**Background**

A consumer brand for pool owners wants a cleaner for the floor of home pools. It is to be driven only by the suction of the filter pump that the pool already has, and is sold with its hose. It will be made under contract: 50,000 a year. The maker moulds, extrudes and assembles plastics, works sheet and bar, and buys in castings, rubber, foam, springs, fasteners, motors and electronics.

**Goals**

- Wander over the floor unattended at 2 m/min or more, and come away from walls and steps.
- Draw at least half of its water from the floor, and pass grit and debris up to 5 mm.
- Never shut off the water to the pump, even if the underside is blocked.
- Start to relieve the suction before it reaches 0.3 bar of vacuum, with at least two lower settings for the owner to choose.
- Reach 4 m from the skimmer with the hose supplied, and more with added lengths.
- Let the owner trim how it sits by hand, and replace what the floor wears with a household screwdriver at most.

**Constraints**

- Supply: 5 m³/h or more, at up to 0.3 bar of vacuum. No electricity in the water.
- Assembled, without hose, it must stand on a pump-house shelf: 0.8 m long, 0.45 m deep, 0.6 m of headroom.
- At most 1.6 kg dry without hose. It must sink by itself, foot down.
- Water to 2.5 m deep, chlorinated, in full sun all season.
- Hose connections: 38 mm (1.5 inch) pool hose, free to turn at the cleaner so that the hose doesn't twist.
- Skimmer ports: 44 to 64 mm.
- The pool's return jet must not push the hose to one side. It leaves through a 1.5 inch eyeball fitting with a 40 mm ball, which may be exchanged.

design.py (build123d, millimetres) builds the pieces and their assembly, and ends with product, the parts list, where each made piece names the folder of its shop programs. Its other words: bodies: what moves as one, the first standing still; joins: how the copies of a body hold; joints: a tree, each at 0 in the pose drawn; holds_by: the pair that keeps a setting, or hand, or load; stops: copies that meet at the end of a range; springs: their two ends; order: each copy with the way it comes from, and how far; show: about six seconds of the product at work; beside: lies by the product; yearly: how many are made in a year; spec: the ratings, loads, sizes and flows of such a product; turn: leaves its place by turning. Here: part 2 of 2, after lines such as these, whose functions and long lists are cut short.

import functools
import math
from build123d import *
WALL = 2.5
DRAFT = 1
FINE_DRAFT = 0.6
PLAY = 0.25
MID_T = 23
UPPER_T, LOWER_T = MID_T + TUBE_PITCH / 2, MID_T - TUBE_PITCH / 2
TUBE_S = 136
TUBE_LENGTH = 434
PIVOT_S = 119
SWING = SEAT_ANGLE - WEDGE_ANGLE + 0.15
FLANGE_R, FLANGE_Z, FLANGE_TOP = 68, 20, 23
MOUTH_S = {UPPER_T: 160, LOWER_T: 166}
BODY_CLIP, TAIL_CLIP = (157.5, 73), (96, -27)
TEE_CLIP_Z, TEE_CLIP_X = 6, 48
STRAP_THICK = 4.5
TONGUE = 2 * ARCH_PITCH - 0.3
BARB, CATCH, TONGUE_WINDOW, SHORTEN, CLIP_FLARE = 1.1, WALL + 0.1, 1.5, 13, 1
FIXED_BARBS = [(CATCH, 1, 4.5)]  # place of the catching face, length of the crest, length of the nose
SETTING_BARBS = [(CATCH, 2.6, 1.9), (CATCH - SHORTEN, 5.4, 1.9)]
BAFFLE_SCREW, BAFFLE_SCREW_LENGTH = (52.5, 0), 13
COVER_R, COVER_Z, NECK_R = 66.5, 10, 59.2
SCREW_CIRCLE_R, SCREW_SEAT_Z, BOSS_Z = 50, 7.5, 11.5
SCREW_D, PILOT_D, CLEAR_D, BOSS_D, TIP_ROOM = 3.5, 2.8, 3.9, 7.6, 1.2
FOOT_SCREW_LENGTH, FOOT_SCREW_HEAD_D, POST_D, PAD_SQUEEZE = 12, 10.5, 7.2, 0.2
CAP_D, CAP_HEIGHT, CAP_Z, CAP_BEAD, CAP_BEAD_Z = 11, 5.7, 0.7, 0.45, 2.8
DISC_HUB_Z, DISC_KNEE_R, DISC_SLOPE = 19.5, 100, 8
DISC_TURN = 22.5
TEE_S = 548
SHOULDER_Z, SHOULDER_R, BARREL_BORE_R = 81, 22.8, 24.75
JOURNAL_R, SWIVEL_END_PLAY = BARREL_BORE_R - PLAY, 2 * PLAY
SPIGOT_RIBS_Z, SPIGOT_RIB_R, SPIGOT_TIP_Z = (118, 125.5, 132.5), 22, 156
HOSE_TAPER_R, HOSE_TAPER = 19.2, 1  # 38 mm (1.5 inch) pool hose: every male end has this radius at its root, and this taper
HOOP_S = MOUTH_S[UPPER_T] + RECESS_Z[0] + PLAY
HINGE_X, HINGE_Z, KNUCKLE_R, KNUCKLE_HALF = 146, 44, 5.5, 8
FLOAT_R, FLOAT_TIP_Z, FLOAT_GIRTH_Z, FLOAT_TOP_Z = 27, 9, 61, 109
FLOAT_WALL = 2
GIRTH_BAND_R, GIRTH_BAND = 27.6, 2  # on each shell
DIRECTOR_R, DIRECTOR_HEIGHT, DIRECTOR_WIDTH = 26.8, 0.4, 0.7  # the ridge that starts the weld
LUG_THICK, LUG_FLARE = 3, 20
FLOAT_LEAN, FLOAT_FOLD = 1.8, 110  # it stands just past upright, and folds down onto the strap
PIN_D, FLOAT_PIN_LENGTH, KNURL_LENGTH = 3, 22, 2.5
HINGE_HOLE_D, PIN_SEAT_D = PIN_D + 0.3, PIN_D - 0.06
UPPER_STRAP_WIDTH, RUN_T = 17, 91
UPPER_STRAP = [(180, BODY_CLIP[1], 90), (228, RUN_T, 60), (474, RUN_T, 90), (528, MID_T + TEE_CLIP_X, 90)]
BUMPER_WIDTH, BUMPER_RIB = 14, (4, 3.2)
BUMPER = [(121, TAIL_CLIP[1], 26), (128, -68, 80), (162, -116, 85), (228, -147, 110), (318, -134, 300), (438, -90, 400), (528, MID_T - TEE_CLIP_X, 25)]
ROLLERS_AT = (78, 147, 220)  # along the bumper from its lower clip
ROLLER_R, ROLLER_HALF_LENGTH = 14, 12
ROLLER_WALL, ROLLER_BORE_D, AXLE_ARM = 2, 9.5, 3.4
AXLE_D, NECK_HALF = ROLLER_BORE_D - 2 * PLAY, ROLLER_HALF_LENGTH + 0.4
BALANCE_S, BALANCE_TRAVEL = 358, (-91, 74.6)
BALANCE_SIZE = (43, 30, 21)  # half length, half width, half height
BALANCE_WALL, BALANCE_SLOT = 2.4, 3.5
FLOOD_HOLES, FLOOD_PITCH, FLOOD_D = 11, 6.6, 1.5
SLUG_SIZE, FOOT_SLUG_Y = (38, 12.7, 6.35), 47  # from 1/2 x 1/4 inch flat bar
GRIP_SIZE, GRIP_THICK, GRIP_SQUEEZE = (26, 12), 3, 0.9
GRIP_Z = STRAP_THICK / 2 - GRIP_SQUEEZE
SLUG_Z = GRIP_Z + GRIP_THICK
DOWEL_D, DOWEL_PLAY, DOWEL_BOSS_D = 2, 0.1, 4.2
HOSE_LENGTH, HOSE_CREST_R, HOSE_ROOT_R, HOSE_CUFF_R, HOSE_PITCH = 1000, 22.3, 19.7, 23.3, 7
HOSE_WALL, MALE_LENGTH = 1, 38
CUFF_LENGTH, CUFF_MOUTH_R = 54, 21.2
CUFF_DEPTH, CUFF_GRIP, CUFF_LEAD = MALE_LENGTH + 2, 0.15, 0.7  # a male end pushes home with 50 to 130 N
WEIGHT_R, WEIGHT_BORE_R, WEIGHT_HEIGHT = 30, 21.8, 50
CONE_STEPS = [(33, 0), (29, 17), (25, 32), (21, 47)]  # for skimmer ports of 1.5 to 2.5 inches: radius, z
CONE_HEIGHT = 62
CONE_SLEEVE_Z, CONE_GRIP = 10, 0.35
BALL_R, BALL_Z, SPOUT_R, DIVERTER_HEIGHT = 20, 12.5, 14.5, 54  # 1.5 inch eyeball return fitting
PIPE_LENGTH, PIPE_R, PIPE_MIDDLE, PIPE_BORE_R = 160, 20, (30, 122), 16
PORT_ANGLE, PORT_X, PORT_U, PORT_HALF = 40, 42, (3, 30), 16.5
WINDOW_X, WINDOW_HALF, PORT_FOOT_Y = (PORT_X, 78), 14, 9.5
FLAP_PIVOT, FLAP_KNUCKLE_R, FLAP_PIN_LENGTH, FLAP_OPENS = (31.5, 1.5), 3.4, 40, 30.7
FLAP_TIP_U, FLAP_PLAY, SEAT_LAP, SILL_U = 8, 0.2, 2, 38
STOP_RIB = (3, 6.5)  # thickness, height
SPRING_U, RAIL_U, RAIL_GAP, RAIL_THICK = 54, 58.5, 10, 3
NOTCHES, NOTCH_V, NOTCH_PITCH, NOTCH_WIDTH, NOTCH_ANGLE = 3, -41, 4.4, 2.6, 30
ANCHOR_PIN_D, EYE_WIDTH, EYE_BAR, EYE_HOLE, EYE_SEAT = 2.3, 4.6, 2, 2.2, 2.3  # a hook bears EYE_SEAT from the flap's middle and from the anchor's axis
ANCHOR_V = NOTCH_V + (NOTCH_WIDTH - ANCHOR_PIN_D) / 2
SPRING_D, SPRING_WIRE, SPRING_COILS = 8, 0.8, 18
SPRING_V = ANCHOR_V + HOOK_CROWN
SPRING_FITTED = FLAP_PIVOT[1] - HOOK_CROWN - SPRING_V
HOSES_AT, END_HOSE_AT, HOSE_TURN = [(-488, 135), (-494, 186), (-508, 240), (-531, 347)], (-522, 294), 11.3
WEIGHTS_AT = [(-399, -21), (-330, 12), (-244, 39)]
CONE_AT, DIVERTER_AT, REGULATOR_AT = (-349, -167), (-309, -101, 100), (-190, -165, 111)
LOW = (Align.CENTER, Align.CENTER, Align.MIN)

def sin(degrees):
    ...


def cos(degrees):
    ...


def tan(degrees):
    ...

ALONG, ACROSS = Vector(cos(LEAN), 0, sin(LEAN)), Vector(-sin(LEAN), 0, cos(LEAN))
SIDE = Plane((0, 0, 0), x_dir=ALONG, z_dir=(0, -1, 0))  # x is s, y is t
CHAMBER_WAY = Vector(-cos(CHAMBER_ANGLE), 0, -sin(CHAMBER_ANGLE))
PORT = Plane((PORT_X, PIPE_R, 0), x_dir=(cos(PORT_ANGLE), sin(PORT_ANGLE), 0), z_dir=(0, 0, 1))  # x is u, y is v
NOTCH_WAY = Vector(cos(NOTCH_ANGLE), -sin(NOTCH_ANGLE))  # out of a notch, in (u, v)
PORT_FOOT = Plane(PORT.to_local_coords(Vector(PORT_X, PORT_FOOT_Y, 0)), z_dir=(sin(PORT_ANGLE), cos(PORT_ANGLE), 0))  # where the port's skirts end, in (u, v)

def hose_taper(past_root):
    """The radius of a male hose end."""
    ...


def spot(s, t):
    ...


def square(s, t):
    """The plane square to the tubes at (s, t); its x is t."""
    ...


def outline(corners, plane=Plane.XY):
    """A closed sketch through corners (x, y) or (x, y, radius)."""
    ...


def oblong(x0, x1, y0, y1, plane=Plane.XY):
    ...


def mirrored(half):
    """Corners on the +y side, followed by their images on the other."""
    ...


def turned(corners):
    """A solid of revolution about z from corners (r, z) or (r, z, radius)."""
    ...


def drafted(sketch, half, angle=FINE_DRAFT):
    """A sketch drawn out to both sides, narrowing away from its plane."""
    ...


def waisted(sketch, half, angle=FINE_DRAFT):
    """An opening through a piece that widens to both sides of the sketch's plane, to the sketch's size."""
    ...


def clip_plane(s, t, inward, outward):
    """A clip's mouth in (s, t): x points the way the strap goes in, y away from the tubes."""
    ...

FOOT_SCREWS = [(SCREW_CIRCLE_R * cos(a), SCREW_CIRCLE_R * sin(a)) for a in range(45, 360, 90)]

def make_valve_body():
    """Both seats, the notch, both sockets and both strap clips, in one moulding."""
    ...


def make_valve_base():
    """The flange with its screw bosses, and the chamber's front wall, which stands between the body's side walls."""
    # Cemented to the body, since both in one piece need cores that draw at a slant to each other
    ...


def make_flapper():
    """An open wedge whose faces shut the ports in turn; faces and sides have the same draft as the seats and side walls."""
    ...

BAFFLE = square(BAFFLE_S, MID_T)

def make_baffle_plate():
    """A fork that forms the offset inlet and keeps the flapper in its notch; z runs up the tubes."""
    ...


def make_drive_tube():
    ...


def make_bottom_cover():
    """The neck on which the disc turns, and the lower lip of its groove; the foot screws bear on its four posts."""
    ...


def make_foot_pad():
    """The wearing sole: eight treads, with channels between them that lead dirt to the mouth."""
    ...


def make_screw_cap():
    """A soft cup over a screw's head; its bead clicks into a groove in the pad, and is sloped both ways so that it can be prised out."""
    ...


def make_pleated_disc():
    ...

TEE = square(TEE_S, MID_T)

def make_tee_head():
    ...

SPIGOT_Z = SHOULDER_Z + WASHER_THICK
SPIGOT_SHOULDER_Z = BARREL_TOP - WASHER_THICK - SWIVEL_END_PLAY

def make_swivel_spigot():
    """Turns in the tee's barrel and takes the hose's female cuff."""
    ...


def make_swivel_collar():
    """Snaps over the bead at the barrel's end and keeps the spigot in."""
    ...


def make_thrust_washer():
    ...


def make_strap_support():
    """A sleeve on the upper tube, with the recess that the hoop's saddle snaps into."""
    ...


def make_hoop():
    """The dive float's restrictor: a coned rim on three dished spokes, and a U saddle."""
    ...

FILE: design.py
def float_dome(tip, wall):
    """Half an egg from the girth to a tip; with a wall, the room inside it."""
    with BuildPart() as part:
        with BuildSketch(Plane.XZ):
            with Locations((0, FLOAT_GIRTH_Z)):
                Ellipse(FLOAT_R - wall, abs(tip - FLOAT_GIRTH_Z) - wall)
            add(oblong(0, 40, *sorted((FLOAT_GIRTH_Z, 2 * tip - FLOAT_GIRTH_Z))), mode=Mode.INTERSECT)
        revolve()
    return part.part


def girth_band(way):
    """The band on one shell, on which the welder's horn or nest bears."""
    edge = FLOAT_GIRTH_Z + way * GIRTH_BAND
    return turned([(0, FLOAT_GIRTH_Z), (GIRTH_BAND_R - 0.05, FLOAT_GIRTH_Z), (GIRTH_BAND_R, edge), (0, edge)])


def make_float_base():
    """The float's lower shell, with two lugs; their edges stop on the hoop's rim."""
    inner, height = KNUCKLE_HALF + PLAY, 22
    spread = KNUCKLE_R / cos(LUG_FLARE) + height * tan(LUG_FLARE)
    with BuildPart() as lugs:
        extrude(outline([(-spread, height), (0, -KNUCKLE_R / sin(LUG_FLARE), KNUCKLE_R), (spread, height)], Plane.XZ), 20, both=True)
        with BuildSketch(Plane.XY.offset(height + 1)):
            with Locations([(0, side * (inner + LUG_THICK / 2)) for side in (1, -1)]):
                Rectangle(40, LUG_THICK + 0.4)
        extrude(amount=-35, taper=FINE_DRAFT, mode=Mode.INTERSECT)
    with BuildPart() as base:
        add(float_dome(FLOAT_TIP_Z, 0))
        add([lugs.part, girth_band(-1)])
        add(float_dome(FLOAT_TIP_Z, FLOAT_WALL), mode=Mode.SUBTRACT)
        # A lip finds the cap and keeps the melt in; the energy director runs all round the shoulder
        lip, foot, crest = FLOAT_R - FLOAT_WALL, DIRECTOR_WIDTH / 2, FLOAT_GIRTH_Z + DIRECTOR_HEIGHT
        add(turned([(DIRECTOR_R - foot, FLOAT_GIRTH_Z), (DIRECTOR_R + foot, FLOAT_GIRTH_Z), (DIRECTOR_R + 0.1, crest), (DIRECTOR_R - 0.1, crest)]))
        add(turned([(lip, FLOAT_GIRTH_Z), (lip + 0.95, FLOAT_GIRTH_Z), (lip + 0.9, FLOAT_GIRTH_Z + 1.4), (lip + 0.6, FLOAT_GIRTH_Z + 1.8), (lip, FLOAT_GIRTH_Z + 1.8)]))
        Cylinder(PIN_SEAT_D / 2, 30, rotation=(90, 0, 0), mode=Mode.SUBTRACT)
    return base.part


def make_float_cap():
    """The float's upper shell, welded to the lower at the girth."""
    step = FLOAT_R - FLOAT_WALL + 1
    with BuildPart() as cap:
        add([float_dome(FLOAT_TOP_Z, 0), girth_band(1)])
        add(float_dome(FLOAT_TOP_Z, FLOAT_WALL), mode=Mode.SUBTRACT)
        add(turned([(0, FLOAT_GIRTH_Z), (step, FLOAT_GIRTH_Z), (step - 0.05, FLOAT_GIRTH_Z + 2), (0, FLOAT_GIRTH_Z + 2)]), mode=Mode.SUBTRACT)
    return cap.part


# ---------------------------------------------------------------- straps, rollers and balance body

UPPER_ENDS = [clip_plane(*BODY_CLIP, -1, 1), clip_plane(TEE_S + TEE_CLIP_Z, MID_T + TEE_CLIP_X, 1, 1)]
BUMPER_ENDS = [clip_plane(*TAIL_CLIP, -1, -1), clip_plane(TEE_S + TEE_CLIP_Z, MID_T - TEE_CLIP_X, 1, -1)]


def strap_line(corners, ends, past):
    """A strap's centre line in (s, t), which runs past the mouths of its clips."""
    first, last = (end.origin + end.x_dir * past for end in ends)
    with BuildLine() as line:
        FilletPolyline(first, *[c[:2] for c in corners], last, radius=[c[2] for c in corners])
    return line.wire()


def strap(corners, ends, width, last_barbs=FIXED_BARBS):
    """A flat strap with a tongue at each end, whose barbs stand on a springy bridge over a window."""
    line = strap_line(corners, ends, TONGUE + 1)
    half, face = width / 2, STRAP_THICK / 2
    edge = face - half * tan(DRAFT)
    section = [(face, 0), (edge, half, 1.2), (-edge, half, 1.2), (-face, 0), (-edge, -half, 1.2), (edge, -half, 1.2)]
    with BuildPart() as part:
        sweep(outline(section, Plane(ends[0].origin + ends[0].x_dir * (TONGUE + 1), x_dir=(0, 1, 0), z_dir=(1, 0, 0))), line)
        for end, barbs in zip(ends, (FIXED_BARBS, last_barbs)):
            for x, crest, nose in barbs:
                tip = x + crest + nose
                add(drafted(outline([(x, face - 1), (tip, face - 1), (tip, face - 0.2), (x + crest, face + BARB), (x, face + BARB)], end), half - 1.5))
            # A pad opposite takes up the play in the first arch
            start = barbs[-1][0] - CATCH - 1
            add(drafted(outline([(start, 1 - face), (CATCH + 3, 1 - face), (CATCH + 3, 0.2 - face), (CATCH, -face - 0.2), (start, -face - 0.2)], end), half - 1.5))
            window = [(start - 4, TONGUE_WINDOW / 2, 0.6), (TONGUE - 3.2, TONGUE_WINDOW / 2, 0.6)]
            lead_in = [(TONGUE, face - 1), (TONGUE - 3, face + 1), (TONGUE + 3, face + 1)]
            for opening in (window, lead_in):
                add(waisted(outline(mirrored(opening), end), half + 0.5), mode=Mode.SUBTRACT)
    return part.part


def make_upper_strap():
    with BuildPart() as part:
        add(strap(UPPER_STRAP, UPPER_ENDS, UPPER_STRAP_WIDTH))
    return part.part


def roller_planes():
    """The rollers' places on the bumper; x is each one's axis."""
    line = strap_line(BUMPER, BUMPER_ENDS, 0)
    chords = [[line.position_at((at + way * ROLLER_HALF_LENGTH) / line.length) for way in (-1, 1)] for at in ROLLERS_AT]
    return [Plane((a + b) / 2, x_dir=b - a, z_dir=(0, 0, 1)) for a, b in chords]


def roller_neck():
    """The axle of a roller: a cross with round tips, two of whose arms run out into the strap."""
    end, arm, radius = NECK_HALF + 0.5, AXLE_ARM / 2, AXLE_D / 2
    with BuildPart() as neck:
        add(drafted(oblong(-end, end, -arm, arm), radius + 1))
        extrude(outline(mirrored([(-end - 7, 1.5), (-end, radius + 0.3), (end, radius + 0.3), (end + 7, 1.5)])), arm, both=True)
        Cylinder(radius, 60, rotation=(0, 90, 0), mode=Mode.INTERSECT)
    return neck.part


def make_bumper_strap():
    """Ribbed on its outer side, with a cross-shaped neck for each roller; a second barb shortens it."""
    width, height = BUMPER_RIB
    line = strap_line(BUMPER, BUMPER_ENDS, 0)
    line = line.trim(6 / line.length, 1 - 30 / line.length)
    with BuildPart() as bumper:
        add(strap(BUMPER, BUMPER_ENDS, BUMPER_WIDTH, SETTING_BARBS))
        outer = -STRAP_THICK / 2 - height
        across = Plane(line @ 0, x_dir=Vector(0, 0, 1).cross(line % 0), z_dir=line % 0)
        sweep(outline(mirrored([(0, width / 2), (outer, width / 2, 1.5)]), across), line)
        for plane in roller_planes():
            add(waisted(oblong(-NECK_HALF, NECK_HALF, -12, 12, plane), BUMPER_WIDTH / 2 + 0.5), mode=Mode.SUBTRACT)
            with Locations(plane):
                add(roller_neck())
    return bumper.part


def dowels(x, y, height):
    """A boss on each side of a half shell: one carries a pin, the other takes its twin's."""
    with BuildPart() as part:
        with Locations((x, y), (x, -y)):
            Cone(DOWEL_BOSS_D / 2, DOWEL_BOSS_D / 2 + height * tan(DRAFT), height, align=LOW)
        with Locations((x, y)):
            add(turned([(0, 0), (DOWEL_D / 2, 0), (DOWEL_D / 2, -2), (DOWEL_D / 2 - 0.4, -2.4), (0, -2.4)]))
        with Locations((x, -y)):
            Cylinder(DOWEL_D / 2 + DOWEL_PLAY, 6, mode=Mode.SUBTRACT)
    return part.part


def roller_ball(wall):
    with BuildPart() as part:
        Sphere(ROLLER_R - wall, rotation=(0, -90, 0))
        end = ROLLER_HALF_LENGTH - wall
        extrude(oblong(-end, end, -20, 20), 20, taper=FINE_DRAFT, mode=Mode.INTERSECT)
    return part.part


def make_roller_half():
    """Half a hollow ball; two are cemented round a neck of the bumper, which the cement doesn't wet."""
    with BuildPart() as half:
        add(roller_ball(0))
        add(roller_ball(ROLLER_WALL), mode=Mode.SUBTRACT)
        with BuildPart():
            add(dowels(0, ROLLER_R - 3.6, 14))
            Sphere(ROLLER_R - 0.8, mode=Mode.INTERSECT)
        Cylinder(ROLLER_BORE_D / 2, 2 * ROLLER_R, rotation=(0, 90, 0), mode=Mode.SUBTRACT)
    return half.part


def balance_lens(wall):
    """Half of the balance body's outside; with a wall, of the room inside."""
    length, width, height = BALANCE_SIZE
    along, across = ((half ** 2 + height ** 2) / (2 * height) for half in (length, width))
    with BuildPart() as part:
        with BuildSketch(Plane.YZ) as section:
            with Locations(Pos(0, height - across) * Rot(0, 0, -90)):
                Circle(across - wall)
            add(oblong(-40, 40, -2, 40), mode=Mode.INTERSECT)
        axis = Axis((0, 0, height - along), (0, 1, 0))
        revolve(section.sketch.rotate(axis, -60), axis, 120)
        split(bisect_by=Plane.XY)
    return part.part


def strap_way():
    """Half of the slot through which the strap runs."""
    half = UPPER_STRAP_WIDTH / 2 + PLAY + 0.05
    with BuildPart() as part:
        extrude(oblong(-50, 50, -half, half), BALANCE_SLOT, taper=DRAFT)
    return part.part


def make_balance_shell():
    """Half of the balance body, with a seat for its ballast and holes through which it floods."""
    length, width, thick = SLUG_SIZE
    with BuildPart() as inside:
        # Two notched ribs cradle the slug
        with BuildSketch(Plane.XY.offset(21)):
            with GridLocations(3 * FLOOD_PITCH, 0, 2, 1):
                Rectangle(1.9, width + 7)
        extrude(amount=SLUG_Z + 2 - 21, taper=DRAFT)
        extrude(oblong(-length, length, -width / 2 - PLAY, width / 2 + PLAY, Plane.XY.offset(SLUG_Z)), thick, taper=DRAFT, mode=Mode.SUBTRACT)
        add(dowels(26, 13, 20))
        # Ribs from the slug's ends to the lips of the strap's slot
        with BuildSketch(Plane.XY.offset(17)):
            with GridLocations(length + 20, 7, 2, 2):
                Rectangle(20 - 2 * PLAY, 1.7)
        extrude(amount=BALANCE_SLOT - 17, taper=DRAFT)
        split(bisect_by=Plane.XY)
        add(balance_lens(BALANCE_WALL / 2), mode=Mode.INTERSECT)
    with BuildPart() as shell:
        add(balance_lens(0))
        add(balance_lens(BALANCE_WALL), mode=Mode.SUBTRACT)
        add(inside.part)
        add(dowels(26, 13, 1))
        add(strap_way(), mode=Mode.SUBTRACT)
        with GridLocations(FLOOD_PITCH, 0, FLOOD_HOLES, 1):
            Cylinder(FLOOD_D / 2, 50, mode=Mode.SUBTRACT)
    return shell.part


def make_ballast_slug():
    """Two in the foot make the flooded cleaner sink sole first; two in the balance body trim it."""
    with BuildPart() as slug:
        Box(*SLUG_SIZE, align=LOW)
    return slug.part


def make_grip_pad():
    """Presses on the strap, so that the balance body stays where it is set."""
    with BuildPart() as pad:
        with BuildSketch():
            RectangleRounded(*GRIP_SIZE, GRIP_THICK)
        extrude(amount=GRIP_THICK)
    return pad.part


# ---------------------------------------------------------------- hose and fittings

def hose_profile(male):
    """A hose's outside as (r, z): a neck for the female cuff, corrugations, and a serrated male end or a second neck."""
    neck = [(HOSE_ROOT_R - 0.15, CUFF_DEPTH), (HOSE_ROOT_R, CUFF_LENGTH)]
    corners = list(neck)
    for z in range(CUFF_LENGTH + 2, HOSE_LENGTH - (70 if male else CUFF_LENGTH + HOSE_PITCH), HOSE_PITCH):
        corners += [(HOSE_ROOT_R, z), (HOSE_CREST_R, z + 0.9), (HOSE_CREST_R, z + 4.1), (HOSE_ROOT_R, z + 5)]
    if not male:
        return [*corners, *[(r, HOSE_LENGTH - z) for r, z in reversed(neck)]]
    end, root = corners[-1][1] + 2, HOSE_LENGTH - MALE_LENGTH
    corners += [(HOSE_ROOT_R, end), (HOSE_CUFF_R, end + 2), (HOSE_CUFF_R - 0.5, root - 4), (HOSE_TAPER_R - 0.6, root)]
    for z in range(4, MALE_LENGTH - 6, 6):
        corners += [(hose_taper(z) - 0.6, root + z), (hose_taper(z + 1), root + z + 1), (hose_taper(z + 2), root + z + 2)]
    tip = hose_taper(MALE_LENGTH)
    return [*corners, (tip - 0.3, HOSE_LENGTH - 4), (tip - 0.6, HOSE_LENGTH)]


def hose_wall(male):
    """The section through one wall of a hose."""
    outside = [Vector(r, z) for r, z in hose_profile(male)]
    normals = [(b - a).normalized().cross(Vector(0, 0, -1)) for a, b in zip(outside, outside[1:])]
    shifts = [Vector(-1, 0), *[(m + n) / (1 + m.dot(n)) for m, n in zip(normals, normals[1:])], Vector(-1, 0)]
    inside = [p + shift * HOSE_WALL for p, shift in zip(outside, shifts)]
    return outline([(p.X, p.Y) for p in outside + inside[::-1]], Plane.XZ)


def make_hose_section():
    with BuildPart() as hose:
        revolve(hose_wall(male=True), Axis.Z, clean=False)
    return hose.part


def make_end_hose():
    """Takes a female cuff at both ends: it joins the last section to the regulator."""
    with BuildPart() as hose:
        revolve(hose_wall(male=False), Axis.Z, clean=False)
    return hose.part


def make_hose_cuff():
    """The female end of a 38 mm hose, which grips a male end over its whole length; the hose's neck is welded into its back."""
    # Moulded on a core, since a blown cuff's bore has no size of its own
    bore = [(hose_taper(z) - CUFF_GRIP, z) for z in (2 * CUFF_LEAD, CUFF_DEPTH)]
    back = [(HOSE_ROOT_R - 0.15, CUFF_DEPTH), (HOSE_ROOT_R, CUFF_LENGTH - 0.6), (HOSE_ROOT_R + 0.6, CUFF_LENGTH)]
    outside = [(HOSE_CUFF_R - 0.2, CUFF_LENGTH, 1), (HOSE_CUFF_R, CUFF_DEPTH + 2), (CUFF_MOUTH_R + 0.6, CUFF_DEPTH - 8, 40), (CUFF_MOUTH_R, 0, 0.6)]
    with BuildPart() as cuff:
        add(turned([(bore[0][0] + CUFF_LEAD, 0), *bore, *back, *outside]))
    return cuff.part


def make_hose_weight():
    """A collar of dense rubber that grips the hose's crests; under water it cancels the lift of one section."""
    middle = WEIGHT_HEIGHT / 2
    half = [(WEIGHT_R - 0.3, middle - 6.5, 8), (WEIGHT_R - 5, middle, 2), (WEIGHT_BORE_R + 0.4, middle, 1)]
    lower, upper = ([(r, middle + way * z, radius) for r, z, radius in half] for way in (-1, 1))
    with BuildPart() as weight:
        add(turned([(WEIGHT_R, middle), *upper, (WEIGHT_BORE_R, middle), *lower[::-1]]))
    return weight.part


def cone_profile(wall):
    """The hose cone's steps as (r, z), from its wide end up."""
    corners = []
    for (radius, z), top in zip(CONE_STEPS, [z for _, z in CONE_STEPS[1:]] + [CONE_HEIGHT]):
        corners += [(radius - wall, z - wall + 1, 1 + wall / 2), (radius - wall - 0.6, top - wall - 2.5, 4 - wall / 2)]
    return [(corners[0][0], 0), *corners[1:-1], (corners[-1][0], CONE_HEIGHT)]


def make_hose_cone():
    """Its steps seal in the skimmer's port; a sleeve inside, with the 38 mm hose taper, grips the regulator's long end."""
    (neck, neck_z), end = CONE_STEPS[-1], hose_taper(CONE_HEIGHT - CONE_SLEEVE_Z) - CONE_GRIP
    mouth = HOSE_TAPER_R - CONE_GRIP
    with BuildPart() as cone:
        add(turned([*cone_profile(0), *cone_profile(2)[::-1]]))
        add(turned([(0, CONE_SLEEVE_Z), (neck - 0.5, CONE_SLEEVE_Z), (neck - 0.1, neck_z - 0.5), (neck - 2, CONE_HEIGHT), (0, CONE_HEIGHT)]))
        add(turned([(0, CONE_SLEEVE_Z), (mouth + 0.7, CONE_SLEEVE_Z), (mouth, CONE_SLEEVE_Z + 1.2), (end, CONE_HEIGHT), (0, CONE_HEIGHT)]), mode=Mode.SUBTRACT)
    return cone.part


def diverter_bore():
    top = DIVERTER_HEIGHT - WALL
    return turned([(0, 0), (SPOUT_R - 0.1, 0), (SPOUT_R - 0.3, BALL_Z + 7), (SPOUT_R - 2.2, BALL_Z + 13), (SPOUT_R - 2.7, top, SPOUT_R - 3.5), (0, top)])


def make_return_diverter():
    """Takes the place of the return fitting's ball and turns its jet aside."""
    with BuildPart() as diverter:
        with Locations((0, 0, BALL_Z)):
            Sphere(BALL_R)
        split(bisect_by=Plane.XY)
        add(turned([(0, BALL_Z), (SPOUT_R, BALL_Z), (SPOUT_R, DIVERTER_HEIGHT, SPOUT_R - 1), (0, DIVERTER_HEIGHT)]))
        add(diverter_bore(), mode=Mode.SUBTRACT)
        add(waisted(outline([(18, 28), (4, 31, 5), (2, 44, 5), (18, 52)], Plane.XZ), SPOUT_R + 1), mode=Mode.SUBTRACT)
    return diverter.part


def pipe_bore():
    end = PIPE_BORE_R + PIPE_LENGTH / 2 * tan(FINE_DRAFT)
    return turned([(0, 0), (end, 0), (PIPE_BORE_R, PIPE_LENGTH / 2), (end, PIPE_LENGTH), (0, PIPE_LENGTH)]).rotate(Axis.Y, 90)


def port_room():
    """The side port's passage, up to the rim that the flap's blade shuts against from inside."""
    with BuildPart() as part:
        under_rim = oblong(*PORT_U, -PORT_HALF, PORT_HALF, Plane.XZ.offset(-FLAP_PIVOT[1] - WALL / 2))
        extrude(under_rim, 70, taper=-FINE_DRAFT)
    return part.part


def port_mouth():
    """The opening in the rim, the trough in which the flap hinges, and the room above the sill that its tail shuts on."""
    (u, v), trough = FLAP_PIVOT, FLAP_KNUCKLE_R + 0.3
    under, half = Plane.XZ.offset(WALL / 2 - v), PORT_HALF - SEAT_LAP - FLAP_PLAY
    with BuildPart() as part:
        extrude(oblong(FLAP_TIP_U + SEAT_LAP, u, -half, half, under), -10, taper=-FINE_DRAFT)
        extrude(oblong(u - trough, u + trough, -PORT_HALF, PORT_HALF, Plane.XZ.offset(trough - v)), -12, taper=-FINE_DRAFT)
        extrude(oblong(u, SILL_U + 1, -PORT_HALF, PORT_HALF, under), -10, taper=-FINE_DRAFT)
        extrude(oblong(u + trough + 0.6, SILL_U + 1, -PORT_HALF - 4, PORT_HALF + 4, under), -10, taper=-FINE_DRAFT)
    return part.part


def rail_gap():
    """The room between the rails, in which the spring lies."""
    with BuildPart() as part:
        extrude(oblong(PORT_U[1] + 1.5, RAIL_U + 5, -RAIL_GAP / 2, RAIL_GAP / 2, Plane.XZ), 70, taper=-FINE_DRAFT)
    return part.part


def make_regulator_pipe():
    """Goes into the hose line, with a window under the side port."""
    # The port is cemented on, since one piece needs a slanting core
    root, (start, end), (near, far) = HOSE_TAPER_R, PIPE_MIDDLE, WINDOW_X
    short, long = hose_taper(start - 1.5), hose_taper(PIPE_LENGTH - end - 1.5)
    with BuildPart() as window:
        extrude(oblong(near, far, -WINDOW_HALF, WINDOW_HALF, Plane.XZ.offset(-PIPE_R - 2)), PIPE_R, taper=FINE_DRAFT)
        split(bisect_by=Plane(PORT.from_local_coords((PORT_U[0], 0, 0)), z_dir=PORT.x_dir))
    with BuildPart() as pipe:
        profile = [(0, 0), (short - 0.5, 0), (short, 0.5), (root, start - 1), (PIPE_R, start), (PIPE_R, end), (root, end + 1), (long, PIPE_LENGTH - 0.5), (long - 0.5, PIPE_LENGTH), (0, PIPE_LENGTH)]
        add(turned(profile), rotation=(0, 90, 0))
        # A lip that finds the port's far wall
        extrude(oblong(far - 1, far + 1.5, -6, 6, Plane.XZ.offset(2 - PIPE_R)), -3.5, taper=DRAFT)
        add(window.part, mode=Mode.SUBTRACT)
        add(pipe_bore(), mode=Mode.SUBTRACT)
    return pipe.part


def port_saddle():
    """The pipe, as it lies under the port."""
    with BuildPart() as part:
        with Locations(PORT.location.inverse()):
            Cylinder(PIPE_R, 3 * PIPE_LENGTH, rotation=(0, 90, 0))
    return part.part


def make_regulator_port():
    """A slanting side port with the flap's hinge and its two seats, and two notched rails for the spring; x is u, y is v."""
    (u, v), near, far = FLAP_PIVOT, PORT_U[0] - WALL, PORT_U[1] + WALL
    top, sill, floor, cheek = v + 1.5 * WALL, v - WALL / 2, v - FLAP_KNUCKLE_R - 0.3 - WALL, u + FLAP_KNUCKLE_R + 1.4
    with BuildPart() as rails:
        with BuildSketch():
            add(outline([(PORT_U[1] + 2, sill - 0.5), (RAIL_U, sill - 0.5), (RAIL_U, -RAIL_U - 4), (PORT_U[1] + 2, -PORT_U[1] - 5)]))
            for k in range(NOTCHES):
                end = Vector(SPRING_U, NOTCH_V + k * NOTCH_PITCH)
                SlotCenterPoint(end + NOTCH_WAY * 4, end, NOTCH_WIDTH, mode=Mode.SUBTRACT)
        extrude(amount=RAIL_GAP / 2 + RAIL_THICK, both=True)
        add(rail_gap(), mode=Mode.SUBTRACT)
    side = [(near, top, 1), (cheek, top, 4), (cheek, sill + 0.6), (SILL_U, sill + 0.6), (SILL_U, floor + 2), (SILL_U - 2.5, floor), (far + 0.6, floor), (far, -far - 18), (near, -18)]
    with BuildPart() as port:
        add(drafted(outline(side), PORT_HALF + WALL))
        add(rails.part)
        for room in (port_room(), port_mouth(), port_saddle()):
            add(room, mode=Mode.SUBTRACT)
        split(bisect_by=PORT_FOOT)
        with Locations((u, v)):
            Cylinder(PIN_SEAT_D / 2, 2 * FLAP_PIN_LENGTH, mode=Mode.SUBTRACT)
    return port.part


def eye_window():
    """The window in the flap's tail, across which the spring's eye hangs."""
    x = SPRING_U - FLAP_PIVOT[0]
    with BuildPart() as part:
        extrude(oblong(x - EYE_WIDTH, x + EYE_WIDTH / 2, -EYE_HOLE / 2, EYE_HOLE / 2, Plane.XY.offset(-EYE_SEAT)), 2 * WALL, taper=-DRAFT)
    return part.part


def make_regulator_flap():
    """Opens inward when the vacuum is too high, until its rib meets the port's rim; the spring is hooked in its tail. Its hinge is the y axis."""
    edge, eye, tail = (u - FLAP_PIVOT[0] for u in (FLAP_TIP_U, SPRING_U, RAIL_U + 1))
    half, wide, shoulder = PORT_HALF - FLAP_PLAY, PORT_HALF + WALL, FLAP_KNUCKLE_R + 2
    with BuildPart() as flap:
        extrude(outline(mirrored([(edge, half, 0.5), (shoulder, half), (shoulder, wide, 0.5), (tail, wide, 1.5)])), WALL / 2, both=True)
        Cylinder(FLAP_KNUCKLE_R, 2 * half, rotation=(90, 0, 0))
        extrude(oblong(-STOP_RIB[0] / 2, STOP_RIB[0] / 2, -half, half), STOP_RIB[1], taper=DRAFT)
        extrude(oblong(eye - EYE_BAR / 2, eye + EYE_BAR / 2, -EYE_WIDTH / 2, EYE_WIDTH / 2), -EYE_SEAT - EYE_BAR, taper=DRAFT)
        add(eye_window(), mode=Mode.SUBTRACT)
        Cylinder(HINGE_HOLE_D / 2, 2 * half, rotation=(90, 0, 0), mode=Mode.SUBTRACT)
    return flap.part


def make_spring_anchor():
    """An eye for the spring's hook, which draws its pins to the end of any pair of notches; y points to the flap."""
    half, pin, reach = RAIL_GAP / 2 - 0.2, ANCHOR_PIN_D / 2, RAIL_GAP / 2 + RAIL_THICK + 2
    top, back = EYE_SEAT + EYE_BAR, EYE_SEAT - EYE_HOLE - EYE_BAR
    plate = mirrored([(back, half, 0.8), (pin + 0.2, half), (pin + 0.2, EYE_WIDTH / 2), (top, EYE_WIDTH / 2, 1.5)])
    with BuildPart() as anchor:
        extrude(outline(plate, Plane.YZ), pin + 0.2, both=True)
        add(turned(mirrored([(pin, reach - 0.4), (pin - 0.3, reach), (0, reach)])))
        with Locations((0, EYE_SEAT - EYE_HOLE / 2)):
            Cylinder(EYE_HOLE / 2, 2 * ANCHOR_PIN_D, rotation=(0, 90, 0), mode=Mode.SUBTRACT)
    return anchor.part


def make_regulator_spring():
    """From the crown of one hook to the crown of the other."""
    with BuildPart() as spring:
        Cylinder(SPRING_D / 2, SPRING_FITTED, align=LOW)
        Cylinder(SPRING_D / 2 - SPRING_WIRE, SPRING_FITTED, align=LOW, mode=Mode.SUBTRACT)
    return spring.part


# ---------------------------------------------------------------- bought parts

def screw(corners):
    """A screw from its outline, with a cross recess in its head."""
    with BuildPart() as part:
        add(turned(corners))
        with Locations((0, 0, corners[-1][1])):
            Box(3.6, 0.8, 3, mode=Mode.SUBTRACT)
            Box(0.8, 3.6, 3, mode=Mode.SUBTRACT)
    return part.part


def make_baffle_screw():
    """Pan-head screw for plastics, stainless."""
    tip = -BAFFLE_SCREW_LENGTH
    with BuildPart() as part:
        add(screw([(0, tip), (0.35, tip), (SCREW_D / 2, tip + 2.8), (SCREW_D / 2, 0), (3.3, 0), (3.3, 1.7), (2.25, 2.9), (0, 2.9)]))
    return part.part


def make_foot_screw():
    """Washer-head screw for plastics with a blunt end, stainless."""
    tip, washer = -FOOT_SCREW_LENGTH, FOOT_SCREW_HEAD_D / 2
    with BuildPart() as part:
        add(screw([(0, tip), (PILOT_D / 2 - 0.2, tip), (SCREW_D / 2, tip + 0.8), (SCREW_D / 2, 0), (washer, 0), (washer, 0.8), (3.3, 0.9), (3.3, 2), (2.25, 3.1), (0, 3.1)]))
    return part.part


def make_pin(length):
    """Stainless hinge pin with a straight knurl at the end that goes in last."""
    with BuildPart() as pin:
        Cylinder(PIN_D / 2, length, align=LOW)
        chamfer(pin.edges().filter_by(GeomType.CIRCLE), 0.3)
        # The knurl's crests stand 0.15 proud and cut into their seat; they are drawn flush
        with BuildSketch(Plane.XY.offset(length)):
            with PolarLocations(PIN_D / 2, 12):
                Rectangle(0.25, 0.25, rotation=45)
        extrude(amount=-KNURL_LENGTH, mode=Mode.SUBTRACT)
    return pin.part


# ---------------------------------------------------------------- places

HOOP = square(HOOP_S, UPPER_T).location
FLOAT_HINGE = spot(HOOP_S + HINGE_Z, UPPER_T + HINGE_X)
FLOAT = Pos(FLOAT_HINGE) * Rot(0, -FLOAT_LEAN, 0)
BALANCE_HALVES = [Location(Plane(spot(BALANCE_S, RUN_T), x_dir=ALONG, z_dir=ACROSS * side)) for side in (1, -1)]
SLUGS = [*[half * Pos(0, 0, SLUG_Z) for half in BALANCE_HALVES], *[Pos(0, side * FOOT_SLUG_Y, COVER_Z + WALL) for side in (1, -1)]]
ROLLERS = [SIDE.location * plane.location for plane in roller_planes()]
REGULATOR = Pos(*REGULATOR_AT[:2], PIPE_R) * Rot(0, 0, REGULATOR_AT[2])
REGULATOR_PORT = REGULATOR * PORT.location
LYING = Pos(0, 0, HOSE_CUFF_R) * Rot(0, 0, HOSE_TURN) * Rot(0, 90, 0)
UPSIDE_DOWN = Rot(180, 0, 0)
CUFFS = [*[Pos(x, y) * LYING for x, y in (*HOSES_AT, END_HOSE_AT)], Pos(*END_HOSE_AT) * LYING * Pos(0, 0, HOSE_LENGTH) * UPSIDE_DOWN]

if __name__ == "__main__":
    tube, foot_screw, cap, washer, roller_half = make_drive_tube(), make_foot_screw(), make_screw_cap(), make_thrust_washer(), make_roller_half()
    shell, slug, grip, hose, cuff, weight = make_balance_shell(), make_ballast_slug(), make_grip_pad(), make_hose_section(), make_hose_cuff(), make_hose_weight()

    assembly = Compound(children=[
        Location() * make_valve_body(),  # Valve body-1
        Location() * make_valve_base(),  # Valve base-1
        SIDE.location * Pos(PIVOT_S, MID_T) * Rot(0, 0, SWING) * make_flapper(),  # Flapper-1
        BAFFLE.location * make_baffle_plate(),  # Baffle plate-1
        Pos(*BAFFLE_SCREW, FLANGE_Z - WALL) * UPSIDE_DOWN * make_baffle_screw(),  # Baffle screw-1
        Rot(0, 0, DISC_TURN) * make_pleated_disc(),  # Pleated disc-1
        Location() * make_bottom_cover(),  # Bottom cover-1
        Location() * make_foot_pad(),  # Foot pad-1
        *[Pos(x, y, SCREW_SEAT_Z) * UPSIDE_DOWN * foot_screw for x, y in FOOT_SCREWS],  # Foot screw
        *[Pos(x, y, CAP_Z) * cap for x, y in FOOT_SCREWS],  # Screw cap
        *[square(TUBE_S, t).location * tube for t in (UPPER_T, LOWER_T)],  # Drive tube
        square(MOUTH_S[UPPER_T], UPPER_T).location * make_strap_support(),  # Strap support-1
        HOOP * make_hoop(),  # Hoop-1
        FLOAT * make_float_base(),  # Float base-1
        FLOAT * Pos(0, 0, DIRECTOR_HEIGHT) * make_float_cap(),  # Float cap-1
        FLOAT * Rot(90, 0, 0) * Pos(0, 0, -FLOAT_PIN_LENGTH / 2) * make_pin(FLOAT_PIN_LENGTH),  # Float pin-1
        SIDE.location * make_upper_strap(),  # Upper strap-1
        *[half * shell for half in BALANCE_HALVES],  # Balance shell
        *[place * slug for place in SLUGS],  # Ballast slug
        *[half * Pos(0, 0, GRIP_Z) * grip for half in BALANCE_HALVES],  # Grip pad
        SIDE.location * make_bumper_strap(),  # Bumper strap-1
        *[roller * Rot(turn, 0, 0) * roller_half for roller in ROLLERS for turn in (0, 180)],  # Roller half
        TEE.location * make_tee_head(),  # Tee head-1
        *[TEE.location * Pos(0, 0, z) * washer for z in (SHOULDER_Z, SPIGOT_SHOULDER_Z + SWIVEL_END_PLAY / 2)],  # Thrust washer
        TEE.location * make_swivel_spigot(),  # Swivel spigot-1
        TEE.location * make_swivel_collar(),  # Swivel collar-1
        *[Pos(x, y) * LYING * hose for x, y in HOSES_AT],  # Hose section
        Pos(*END_HOSE_AT) * LYING * make_end_hose(),  # End hose-1
        *[place * cuff for place in CUFFS],  # Hose cuff
        *[Pos(x, y) * weight for x, y in WEIGHTS_AT],  # Hose weight
        Pos(*CONE_AT) * make_hose_cone(),  # Hose cone-1
        Pos(*DIVERTER_AT[:2]) * Rot(0, 0, DIVERTER_AT[2]) * make_return_diverter(),  # Return diverter-1
        REGULATOR * make_regulator_pipe(),  # Regulator pipe-1
        REGULATOR_PORT * make_regulator_port(),  # Regulator port-1
        REGULATOR_PORT * Pos(*FLAP_PIVOT) * Rot(-90, 0, 0) * make_regulator_flap(),  # Regulator flap-1
        REGULATOR_PORT * Pos(*FLAP_PIVOT, -FLAP_PIN_LENGTH / 2) * make_pin(FLAP_PIN_LENGTH),  # Flap pin-1
        REGULATOR_PORT * Pos(SPRING_U, ANCHOR_V) * make_spring_anchor(),  # Spring anchor-1
        REGULATOR_PORT * Pos(SPRING_U, SPRING_V) * Rot(-90, 0, 0) * make_regulator_spring(),  # Regulator spring-1
    ])

BLUE, TEAL, GREEN, YELLOW, PALE, GREY = "#4aa8c8 plastic", "#058c94 plastic", "#0a9484 plastic", "#b5b05a plastic", "#9db0cc plastic", "#8fa2ac plastic"
# Every resin is a grade stabilised against sunlight and chlorine, and the foam has closed cells
MADE = {
    "Valve body": ("ASA", BLUE), "Valve base": ("ASA", BLUE),
    "Flapper": ("acetal (POM)", "black plastic"), "Baffle plate": ("ASA", TEAL), "Bottom cover": ("ASA", BLUE),
    "Foot pad": ("TPU", TEAL), "Screw cap": ("TPU", TEAL), "Pleated disc": ("TPU", TEAL), "Drive tube": ("ASA", TEAL),
    "Tee head": ("ASA", BLUE), "Swivel spigot": ("PP", BLUE), "Swivel collar": ("PP", BLUE), "Thrust washer": ("HDPE", "white plastic"),
    "Strap support": ("ASA", TEAL), "Hoop": ("PP", TEAL), "Float base": ("ASA", TEAL), "Float cap": ("ASA", TEAL),
    "Upper strap": ("HDPE", BLUE), "Bumper strap": ("HDPE", BLUE), "Roller half": ("ASA", BLUE),
    "Balance shell": ("ASA", TEAL), "Ballast slug": ("stainless steel 316", "stainless steel"), "Grip pad": ("foam", "black rubber"),
    "Hose section": ("LDPE", GREEN), "End hose": ("LDPE", GREEN), "Hose cuff": ("LDPE", GREEN),  # blended with EVA
    "Hose weight": ("rubber CR", YELLOW), "Hose cone": ("TPE", GREY), "Return diverter": ("PVC", PALE),
    "Regulator pipe": ("ASA", PALE), "Regulator port": ("ASA", PALE), "Regulator flap": ("ASA", PALE),
    "Spring anchor": ("acetal (POM)", PALE), "Regulator spring": ("stainless steel 304", "stainless steel"),
}


def copies(name, count):
    return [f"{name}-{k + 1}" for k in range(count)]


def point(place, x=0, y=0, z=0):
    return (place * Pos(x, y, z)).position


def way(place, x, y, z):
    return point(place, x, y, z) - place.position


def stainless(name):
    return {"bought": name, "material": "stainless steel 316", "finish": "stainless steel"}


def stroke(k):
    swell = sin(180 * k / STROKES)
    return {"flapper": 2 * SWING * (k % 2), "disc": 5 * k, "swivel": 10 * k, "dive float": 95 * swell ** 2, "balance": 70 * swell, "regulator": FLAP_OPENS * swell,
            **{f"roller {n + 1}": 24 * k for n in range(len(ROLLERS))}}


STROKES = 30
BODY, BASE = "Valve body-1", "Valve base-1"
UP, DOWN, SIDEWAYS = [0, 0, 1], [0, 0, -1], [0, 1, 0]
ROLLER_PAIRS = [(f"Roller half-{2 * k + 1}", f"Roller half-{2 * k + 2}") for k in range(len(ROLLERS))]
FOOT_SLUGS = copies("Ballast slug", len(SLUGS))[2:]
HOSES, WEIGHTS = [*copies("Hose section", len(HOSES_AT)), "End hose-1"], copies("Hose weight", len(WEIGHTS_AT))
CUFFED = [*zip(copies("Hose cuff", len(CUFFS)), [*HOSES, "End hose-1"], CUFFS)]  # cuff, hose, place

# There is no motor, cable or board: the filter pump's suction, 5 m3/h or more, is the only supply, and switching it off is the stop.
# Flooded, the cleaner sinks with some 65 g, and the hose's buoyancy holds its tubes up; out of the water the soft disc lets it lean onto its bumper.
product = {
    "name": "Twin-tube suction pool cleaner",
    "yearly": 50000,
    "pieces": {
        **{name: {"folder": name.lower().replace(" ", "_"), "material": material, "finish": finish} for name, (material, finish) in MADE.items()},
        "Baffle screw": stainless(f"TAPPING {SCREW_D}x{BAFFLE_SCREW_LENGTH}"),
        "Foot screw": {**stainless(f"washer-head screw for plastics {SCREW_D} x {FOOT_SCREW_LENGTH}"),
                       "threads": [{"male": True, "d": SCREW_D, "pitch": -1.57, "from": [0, 0, 0], "to": [0, 0, -FOOT_SCREW_LENGTH]}]},
        "Float pin": stainless(f"knurled pin {PIN_D} x {FLOAT_PIN_LENGTH}"),
        "Flap pin": stainless(f"knurled pin {PIN_D} x {FLAP_PIN_LENGTH}"),
    },
    "bodies": {
        "cleaner": [BODY, BASE],
        "flapper": ["Flapper-1"],
        "disc": ["Pleated disc-1"],
        "dive float": ["Float base-1", "Float cap-1", "Float pin-1"],
        "balance body": [*copies("Balance shell", 2), *copies("Ballast slug", 2), *copies("Grip pad", 2)],
        "swivel": ["Swivel spigot-1"],
        **{f"roller {k + 1}": list(pair) for k, pair in enumerate(ROLLER_PAIRS)},
        "regulator flap": ["Regulator flap-1"],
    },
    # All glue between ASA pieces is solvent cement; the slugs are set in epoxy
    "joins": [
        [BODY, BASE, "glue"],
        *[[name, socket, "glue"] for name in copies("Drive tube", 2) for socket in (BODY, "Tee head-1")],
        ["Strap support-1", "Drive tube-1", "glue"],
        ["Hoop-1", "Strap support-1", "snap"],
        *[[name, end, "snap"] for name in ("Upper strap-1", "Bumper strap-1") for end in (BODY, "Tee head-1")],
        ["Swivel collar-1", "Tee head-1", "snap"],
        *[[name, "Foot pad-1", "snap"] for name in copies("Screw cap", 4)],
        ["Float cap-1", "Float base-1", "weld"],  # ultrasonic, then leak-tested; the cap is drawn on the energy director, which melts and lets the seam close
        ["Float pin-1", "Float base-1", "press"],
        ["Balance shell-1", "Balance shell-2", "glue"],
        *[[f"Ballast slug-{k}", f"Balance shell-{k}", "glue"] for k in (1, 2)],
        *[[name, "Bottom cover-1", "glue"] for name in FOOT_SLUGS],
        *[[f"Grip pad-{k}", f"Ballast slug-{k}", "glue"] for k in (1, 2)],
        *[[*pair, "glue"] for pair in ROLLER_PAIRS],
        *[[cuff, hose, "weld"] for cuff, hose, _ in CUFFED],  # socket fusion
        ["Regulator port-1", "Regulator pipe-1", "glue"],
        ["Flap pin-1", "Regulator port-1", "press"],
        ["Spring anchor-1", "Regulator port-1", "rests"],  # the spring, not its weight, keeps it in its notches
    ],
    "joints": [
        # The flapper has no pin: the flow holds its nose in the notch, about which it rocks
        {"name": "flapper", "type": "hinge", "on": "cleaner", "moves": "flapper", "at": spot(PIVOT_S, MID_T), "axis": SIDEWAYS, "range": [0, 2 * SWING], "holds_by": "load"},
        {"name": "disc", "type": "hinge", "on": "cleaner", "moves": "disc", "at": [0, 0, DISC_HUB_Z - 3], "axis": UP},
        {"name": "dive float", "type": "hinge", "on": "cleaner", "moves": "dive float", "at": FLOAT_HINGE, "axis": SIDEWAYS, "range": [0, FLOAT_FOLD], "holds_by": "load"},
        # The range is the strap's straight run; a firm push takes the balance body some way into the bends, which give
        {"name": "balance", "type": "slide", "on": "cleaner", "moves": "balance body", "at": spot(BALANCE_S, RUN_T), "axis": ALONG, "range": BALANCE_TRAVEL, "holds_by": ["Grip pad-1", "Upper strap-1"]},
        {"name": "swivel", "type": "hinge", "on": "cleaner", "moves": "swivel", "at": spot(TEE_S + (SPIGOT_Z + SPIGOT_SHOULDER_Z) / 2, MID_T), "axis": ALONG},
        *[{"name": f"roller {k + 1}", "type": "hinge", "on": "cleaner", "moves": f"roller {k + 1}", "at": place.position, "axis": way(place, 1, 0, 0)} for k, place in enumerate(ROLLERS)],
        # The flap hinges on the regulator's port, at the skimmer end of the hose
        {"name": "regulator", "type": "hinge", "on": "cleaner", "moves": "regulator flap", "at": point(REGULATOR_PORT, *FLAP_PIVOT), "axis": UP, "range": [0, FLAP_OPENS], "holds_by": "load"},
    ],
    "stops": [
        *[{"joint": "flapper", "at": at, "between": ["Flapper-1", BODY]} for at in (0, 2 * SWING)],
        {"joint": "dive float", "at": 0, "between": ["Float base-1", "Hoop-1"]},
        {"joint": "dive float", "at": FLOAT_FOLD, "between": ["Float cap-1", "Upper strap-1"]},
        *[{"joint": "balance", "at": at, "between": ["Balance shell-2", "Upper strap-1"]} for at in BALANCE_TRAVEL],
        *[{"joint": "regulator", "at": at, "between": ["Regulator flap-1", "Regulator port-1"]} for at in (0, FLAP_OPENS)],
    ],
    "springs": [
        {"copy": "Regulator spring-1", "from": ["cleaner", point(REGULATOR_PORT, SPRING_U, SPRING_V)], "to": ["regulator flap", point(REGULATOR_PORT, SPRING_U, SPRING_V + SPRING_FITTED)]},
    ],
    # The tee goes onto the tubes alone. Once it has set, each strap is clicked into the body, bowed by hand and clicked up into the tee.
    "order": [
        {"put": [BASE]},
        {"put": [BODY], "from": UP, "travel": 65},
        {"put": ["Flapper-1"], "from": CHAMBER_WAY, "travel": 125},
        {"put": ["Baffle plate-1"], "path": [ACROSS * -3.6, CHAMBER_WAY * 70]},
        {"put": ["Baffle screw-1"], "from": DOWN, "travel": 25},
        {"put": ["Pleated disc-1"], "from": DOWN, "travel": 25},
        {"group": "cover", "steps": [{"put": ["Bottom cover-1"]}, {"put": FOOT_SLUGS, "from": UP, "travel": 15}]},
        {"put": ["@cover"], "from": DOWN, "travel": 30},
        {"put": ["Foot pad-1"], "from": DOWN, "travel": 25},
        {"put": copies("Foot screw", 4), "from": DOWN, "travel": 30},
        {"put": copies("Screw cap", 4), "from": DOWN, "travel": 15},
        {"put": copies("Drive tube", 2), "from": ALONG, "travel": 45},
        {"put": ["Strap support-1"], "from": ALONG, "travel": TUBE_LENGTH},
        {"group": "hoop", "steps": [
            {"put": ["Hoop-1"]},
            {"group": "float", "steps": [{"put": ["Float base-1"]}, {"put": ["Float cap-1"], "from": way(FLOAT, 0, 0, 1), "travel": 15}]},
            {"put": ["@float"], "from": way(FLOAT, 0, 0, 1), "travel": 30},
            {"put": ["Float pin-1"], "from": [0, -1, 0], "travel": 30},
        ]},
        {"put": ["@hoop"], "path": [ACROSS * 55, ALONG * TUBE_LENGTH]},
        {"group": "head", "steps": [
            {"put": ["Tee head-1"]},
            *[{"put": [name], "from": ALONG, "travel": 60} for name in ("Thrust washer-1", "Swivel spigot-1", "Thrust washer-2", "Swivel collar-1")],
        ]},
        {"put": ["@head"], "from": ALONG, "travel": 40},
        {"group": "upper strap", "steps": [
            {"put": ["Upper strap-1"]},
            *[step for k, outward in ((1, ACROSS), (2, -ACROSS)) for step in (
                {"group": f"balance half {k}", "steps": [
                    {"put": [f"Balance shell-{k}"]},
                    {"put": [f"Ballast slug-{k}"], "from": -outward, "travel": 20},
                    {"put": [f"Grip pad-{k}"], "from": -outward, "travel": 10},
                ]},
                {"put": [f"@balance half {k}"], "from": outward, "travel": 30})],
        ]},
        {"put": ["@upper strap"], "path": [ALONG * -TONGUE, ACROSS * 60]},
        {"group": "bumper", "steps": [
            {"put": ["Bumper strap-1"]},
            {"put": [pair[0] for pair in ROLLER_PAIRS], "from": [0, -1, 0], "travel": 25},
            {"put": [pair[1] for pair in ROLLER_PAIRS], "from": [0, 1, 0], "travel": 25},
        ]},
        {"put": ["@bumper"], "path": [ALONG * -TONGUE, Vector(0, -240, 0)]},
        {"group": "regulator", "steps": [
            {"put": ["Regulator pipe-1"]},
            {"put": ["Regulator port-1"], "from": way(REGULATOR_PORT, 0, 1, 0), "travel": 25},
            {"put": ["Regulator flap-1"], "turn": {"at": point(REGULATOR_PORT, *FLAP_PIVOT), "axis": UP, "angle": FLAP_OPENS},
             "path": [way(REGULATOR_PORT, 0, 1.2, 0), way(REGULATOR_PORT, cos(FLAP_OPENS), sin(FLAP_OPENS), 0) * 32]},
            {"put": ["Flap pin-1"], "from": UP, "travel": 50},
            {"put": ["Spring anchor-1"], "from": way(REGULATOR_PORT, *NOTCH_WAY), "travel": 12},
            {"put": ["Regulator spring-1"], "from": way(REGULATOR_PORT, 1, 0, 0), "travel": 20},
        ]},
        {"put": ["@regulator"], "from": UP, "travel": 60},
        *[step for name in HOSES for step in (
            {"group": name.lower(), "steps": [{"put": [name]}, *[{"put": [cuff], "from": way(place, 0, 0, -1), "travel": 25} for cuff, hose, place in CUFFED if hose == name]]},
            {"put": [f"@{name.lower()}"], "from": UP, "travel": 60})],
        {"put": [*WEIGHTS, "Hose cone-1", "Return diverter-1"], "from": UP, "travel": 60},
    ],
    "beside": [*HOSES, *copies("Hose cuff", len(CUFFS)), *WEIGHTS, "Hose cone-1", "Return diverter-1", "Regulator pipe-1", "Regulator port-1", "Regulator flap-1", "Flap pin-1", "Spring anchor-1"],
    "show": [{"move": stroke(k + 1), "seconds": 0.2, "steady": True} for k in range(STROKES)],
    "spec": {
        "grams": 1400,
        # The 0.3 bar is a vacuum: the pump sucks at the spigot
        "flows": [{"of": "water", "bar": 0.3, "in": [0, 0, 7], "out": spot(TEE_S + SPIGOT_TIP_Z - 5, MID_T), "bore": 18}],
    },
}
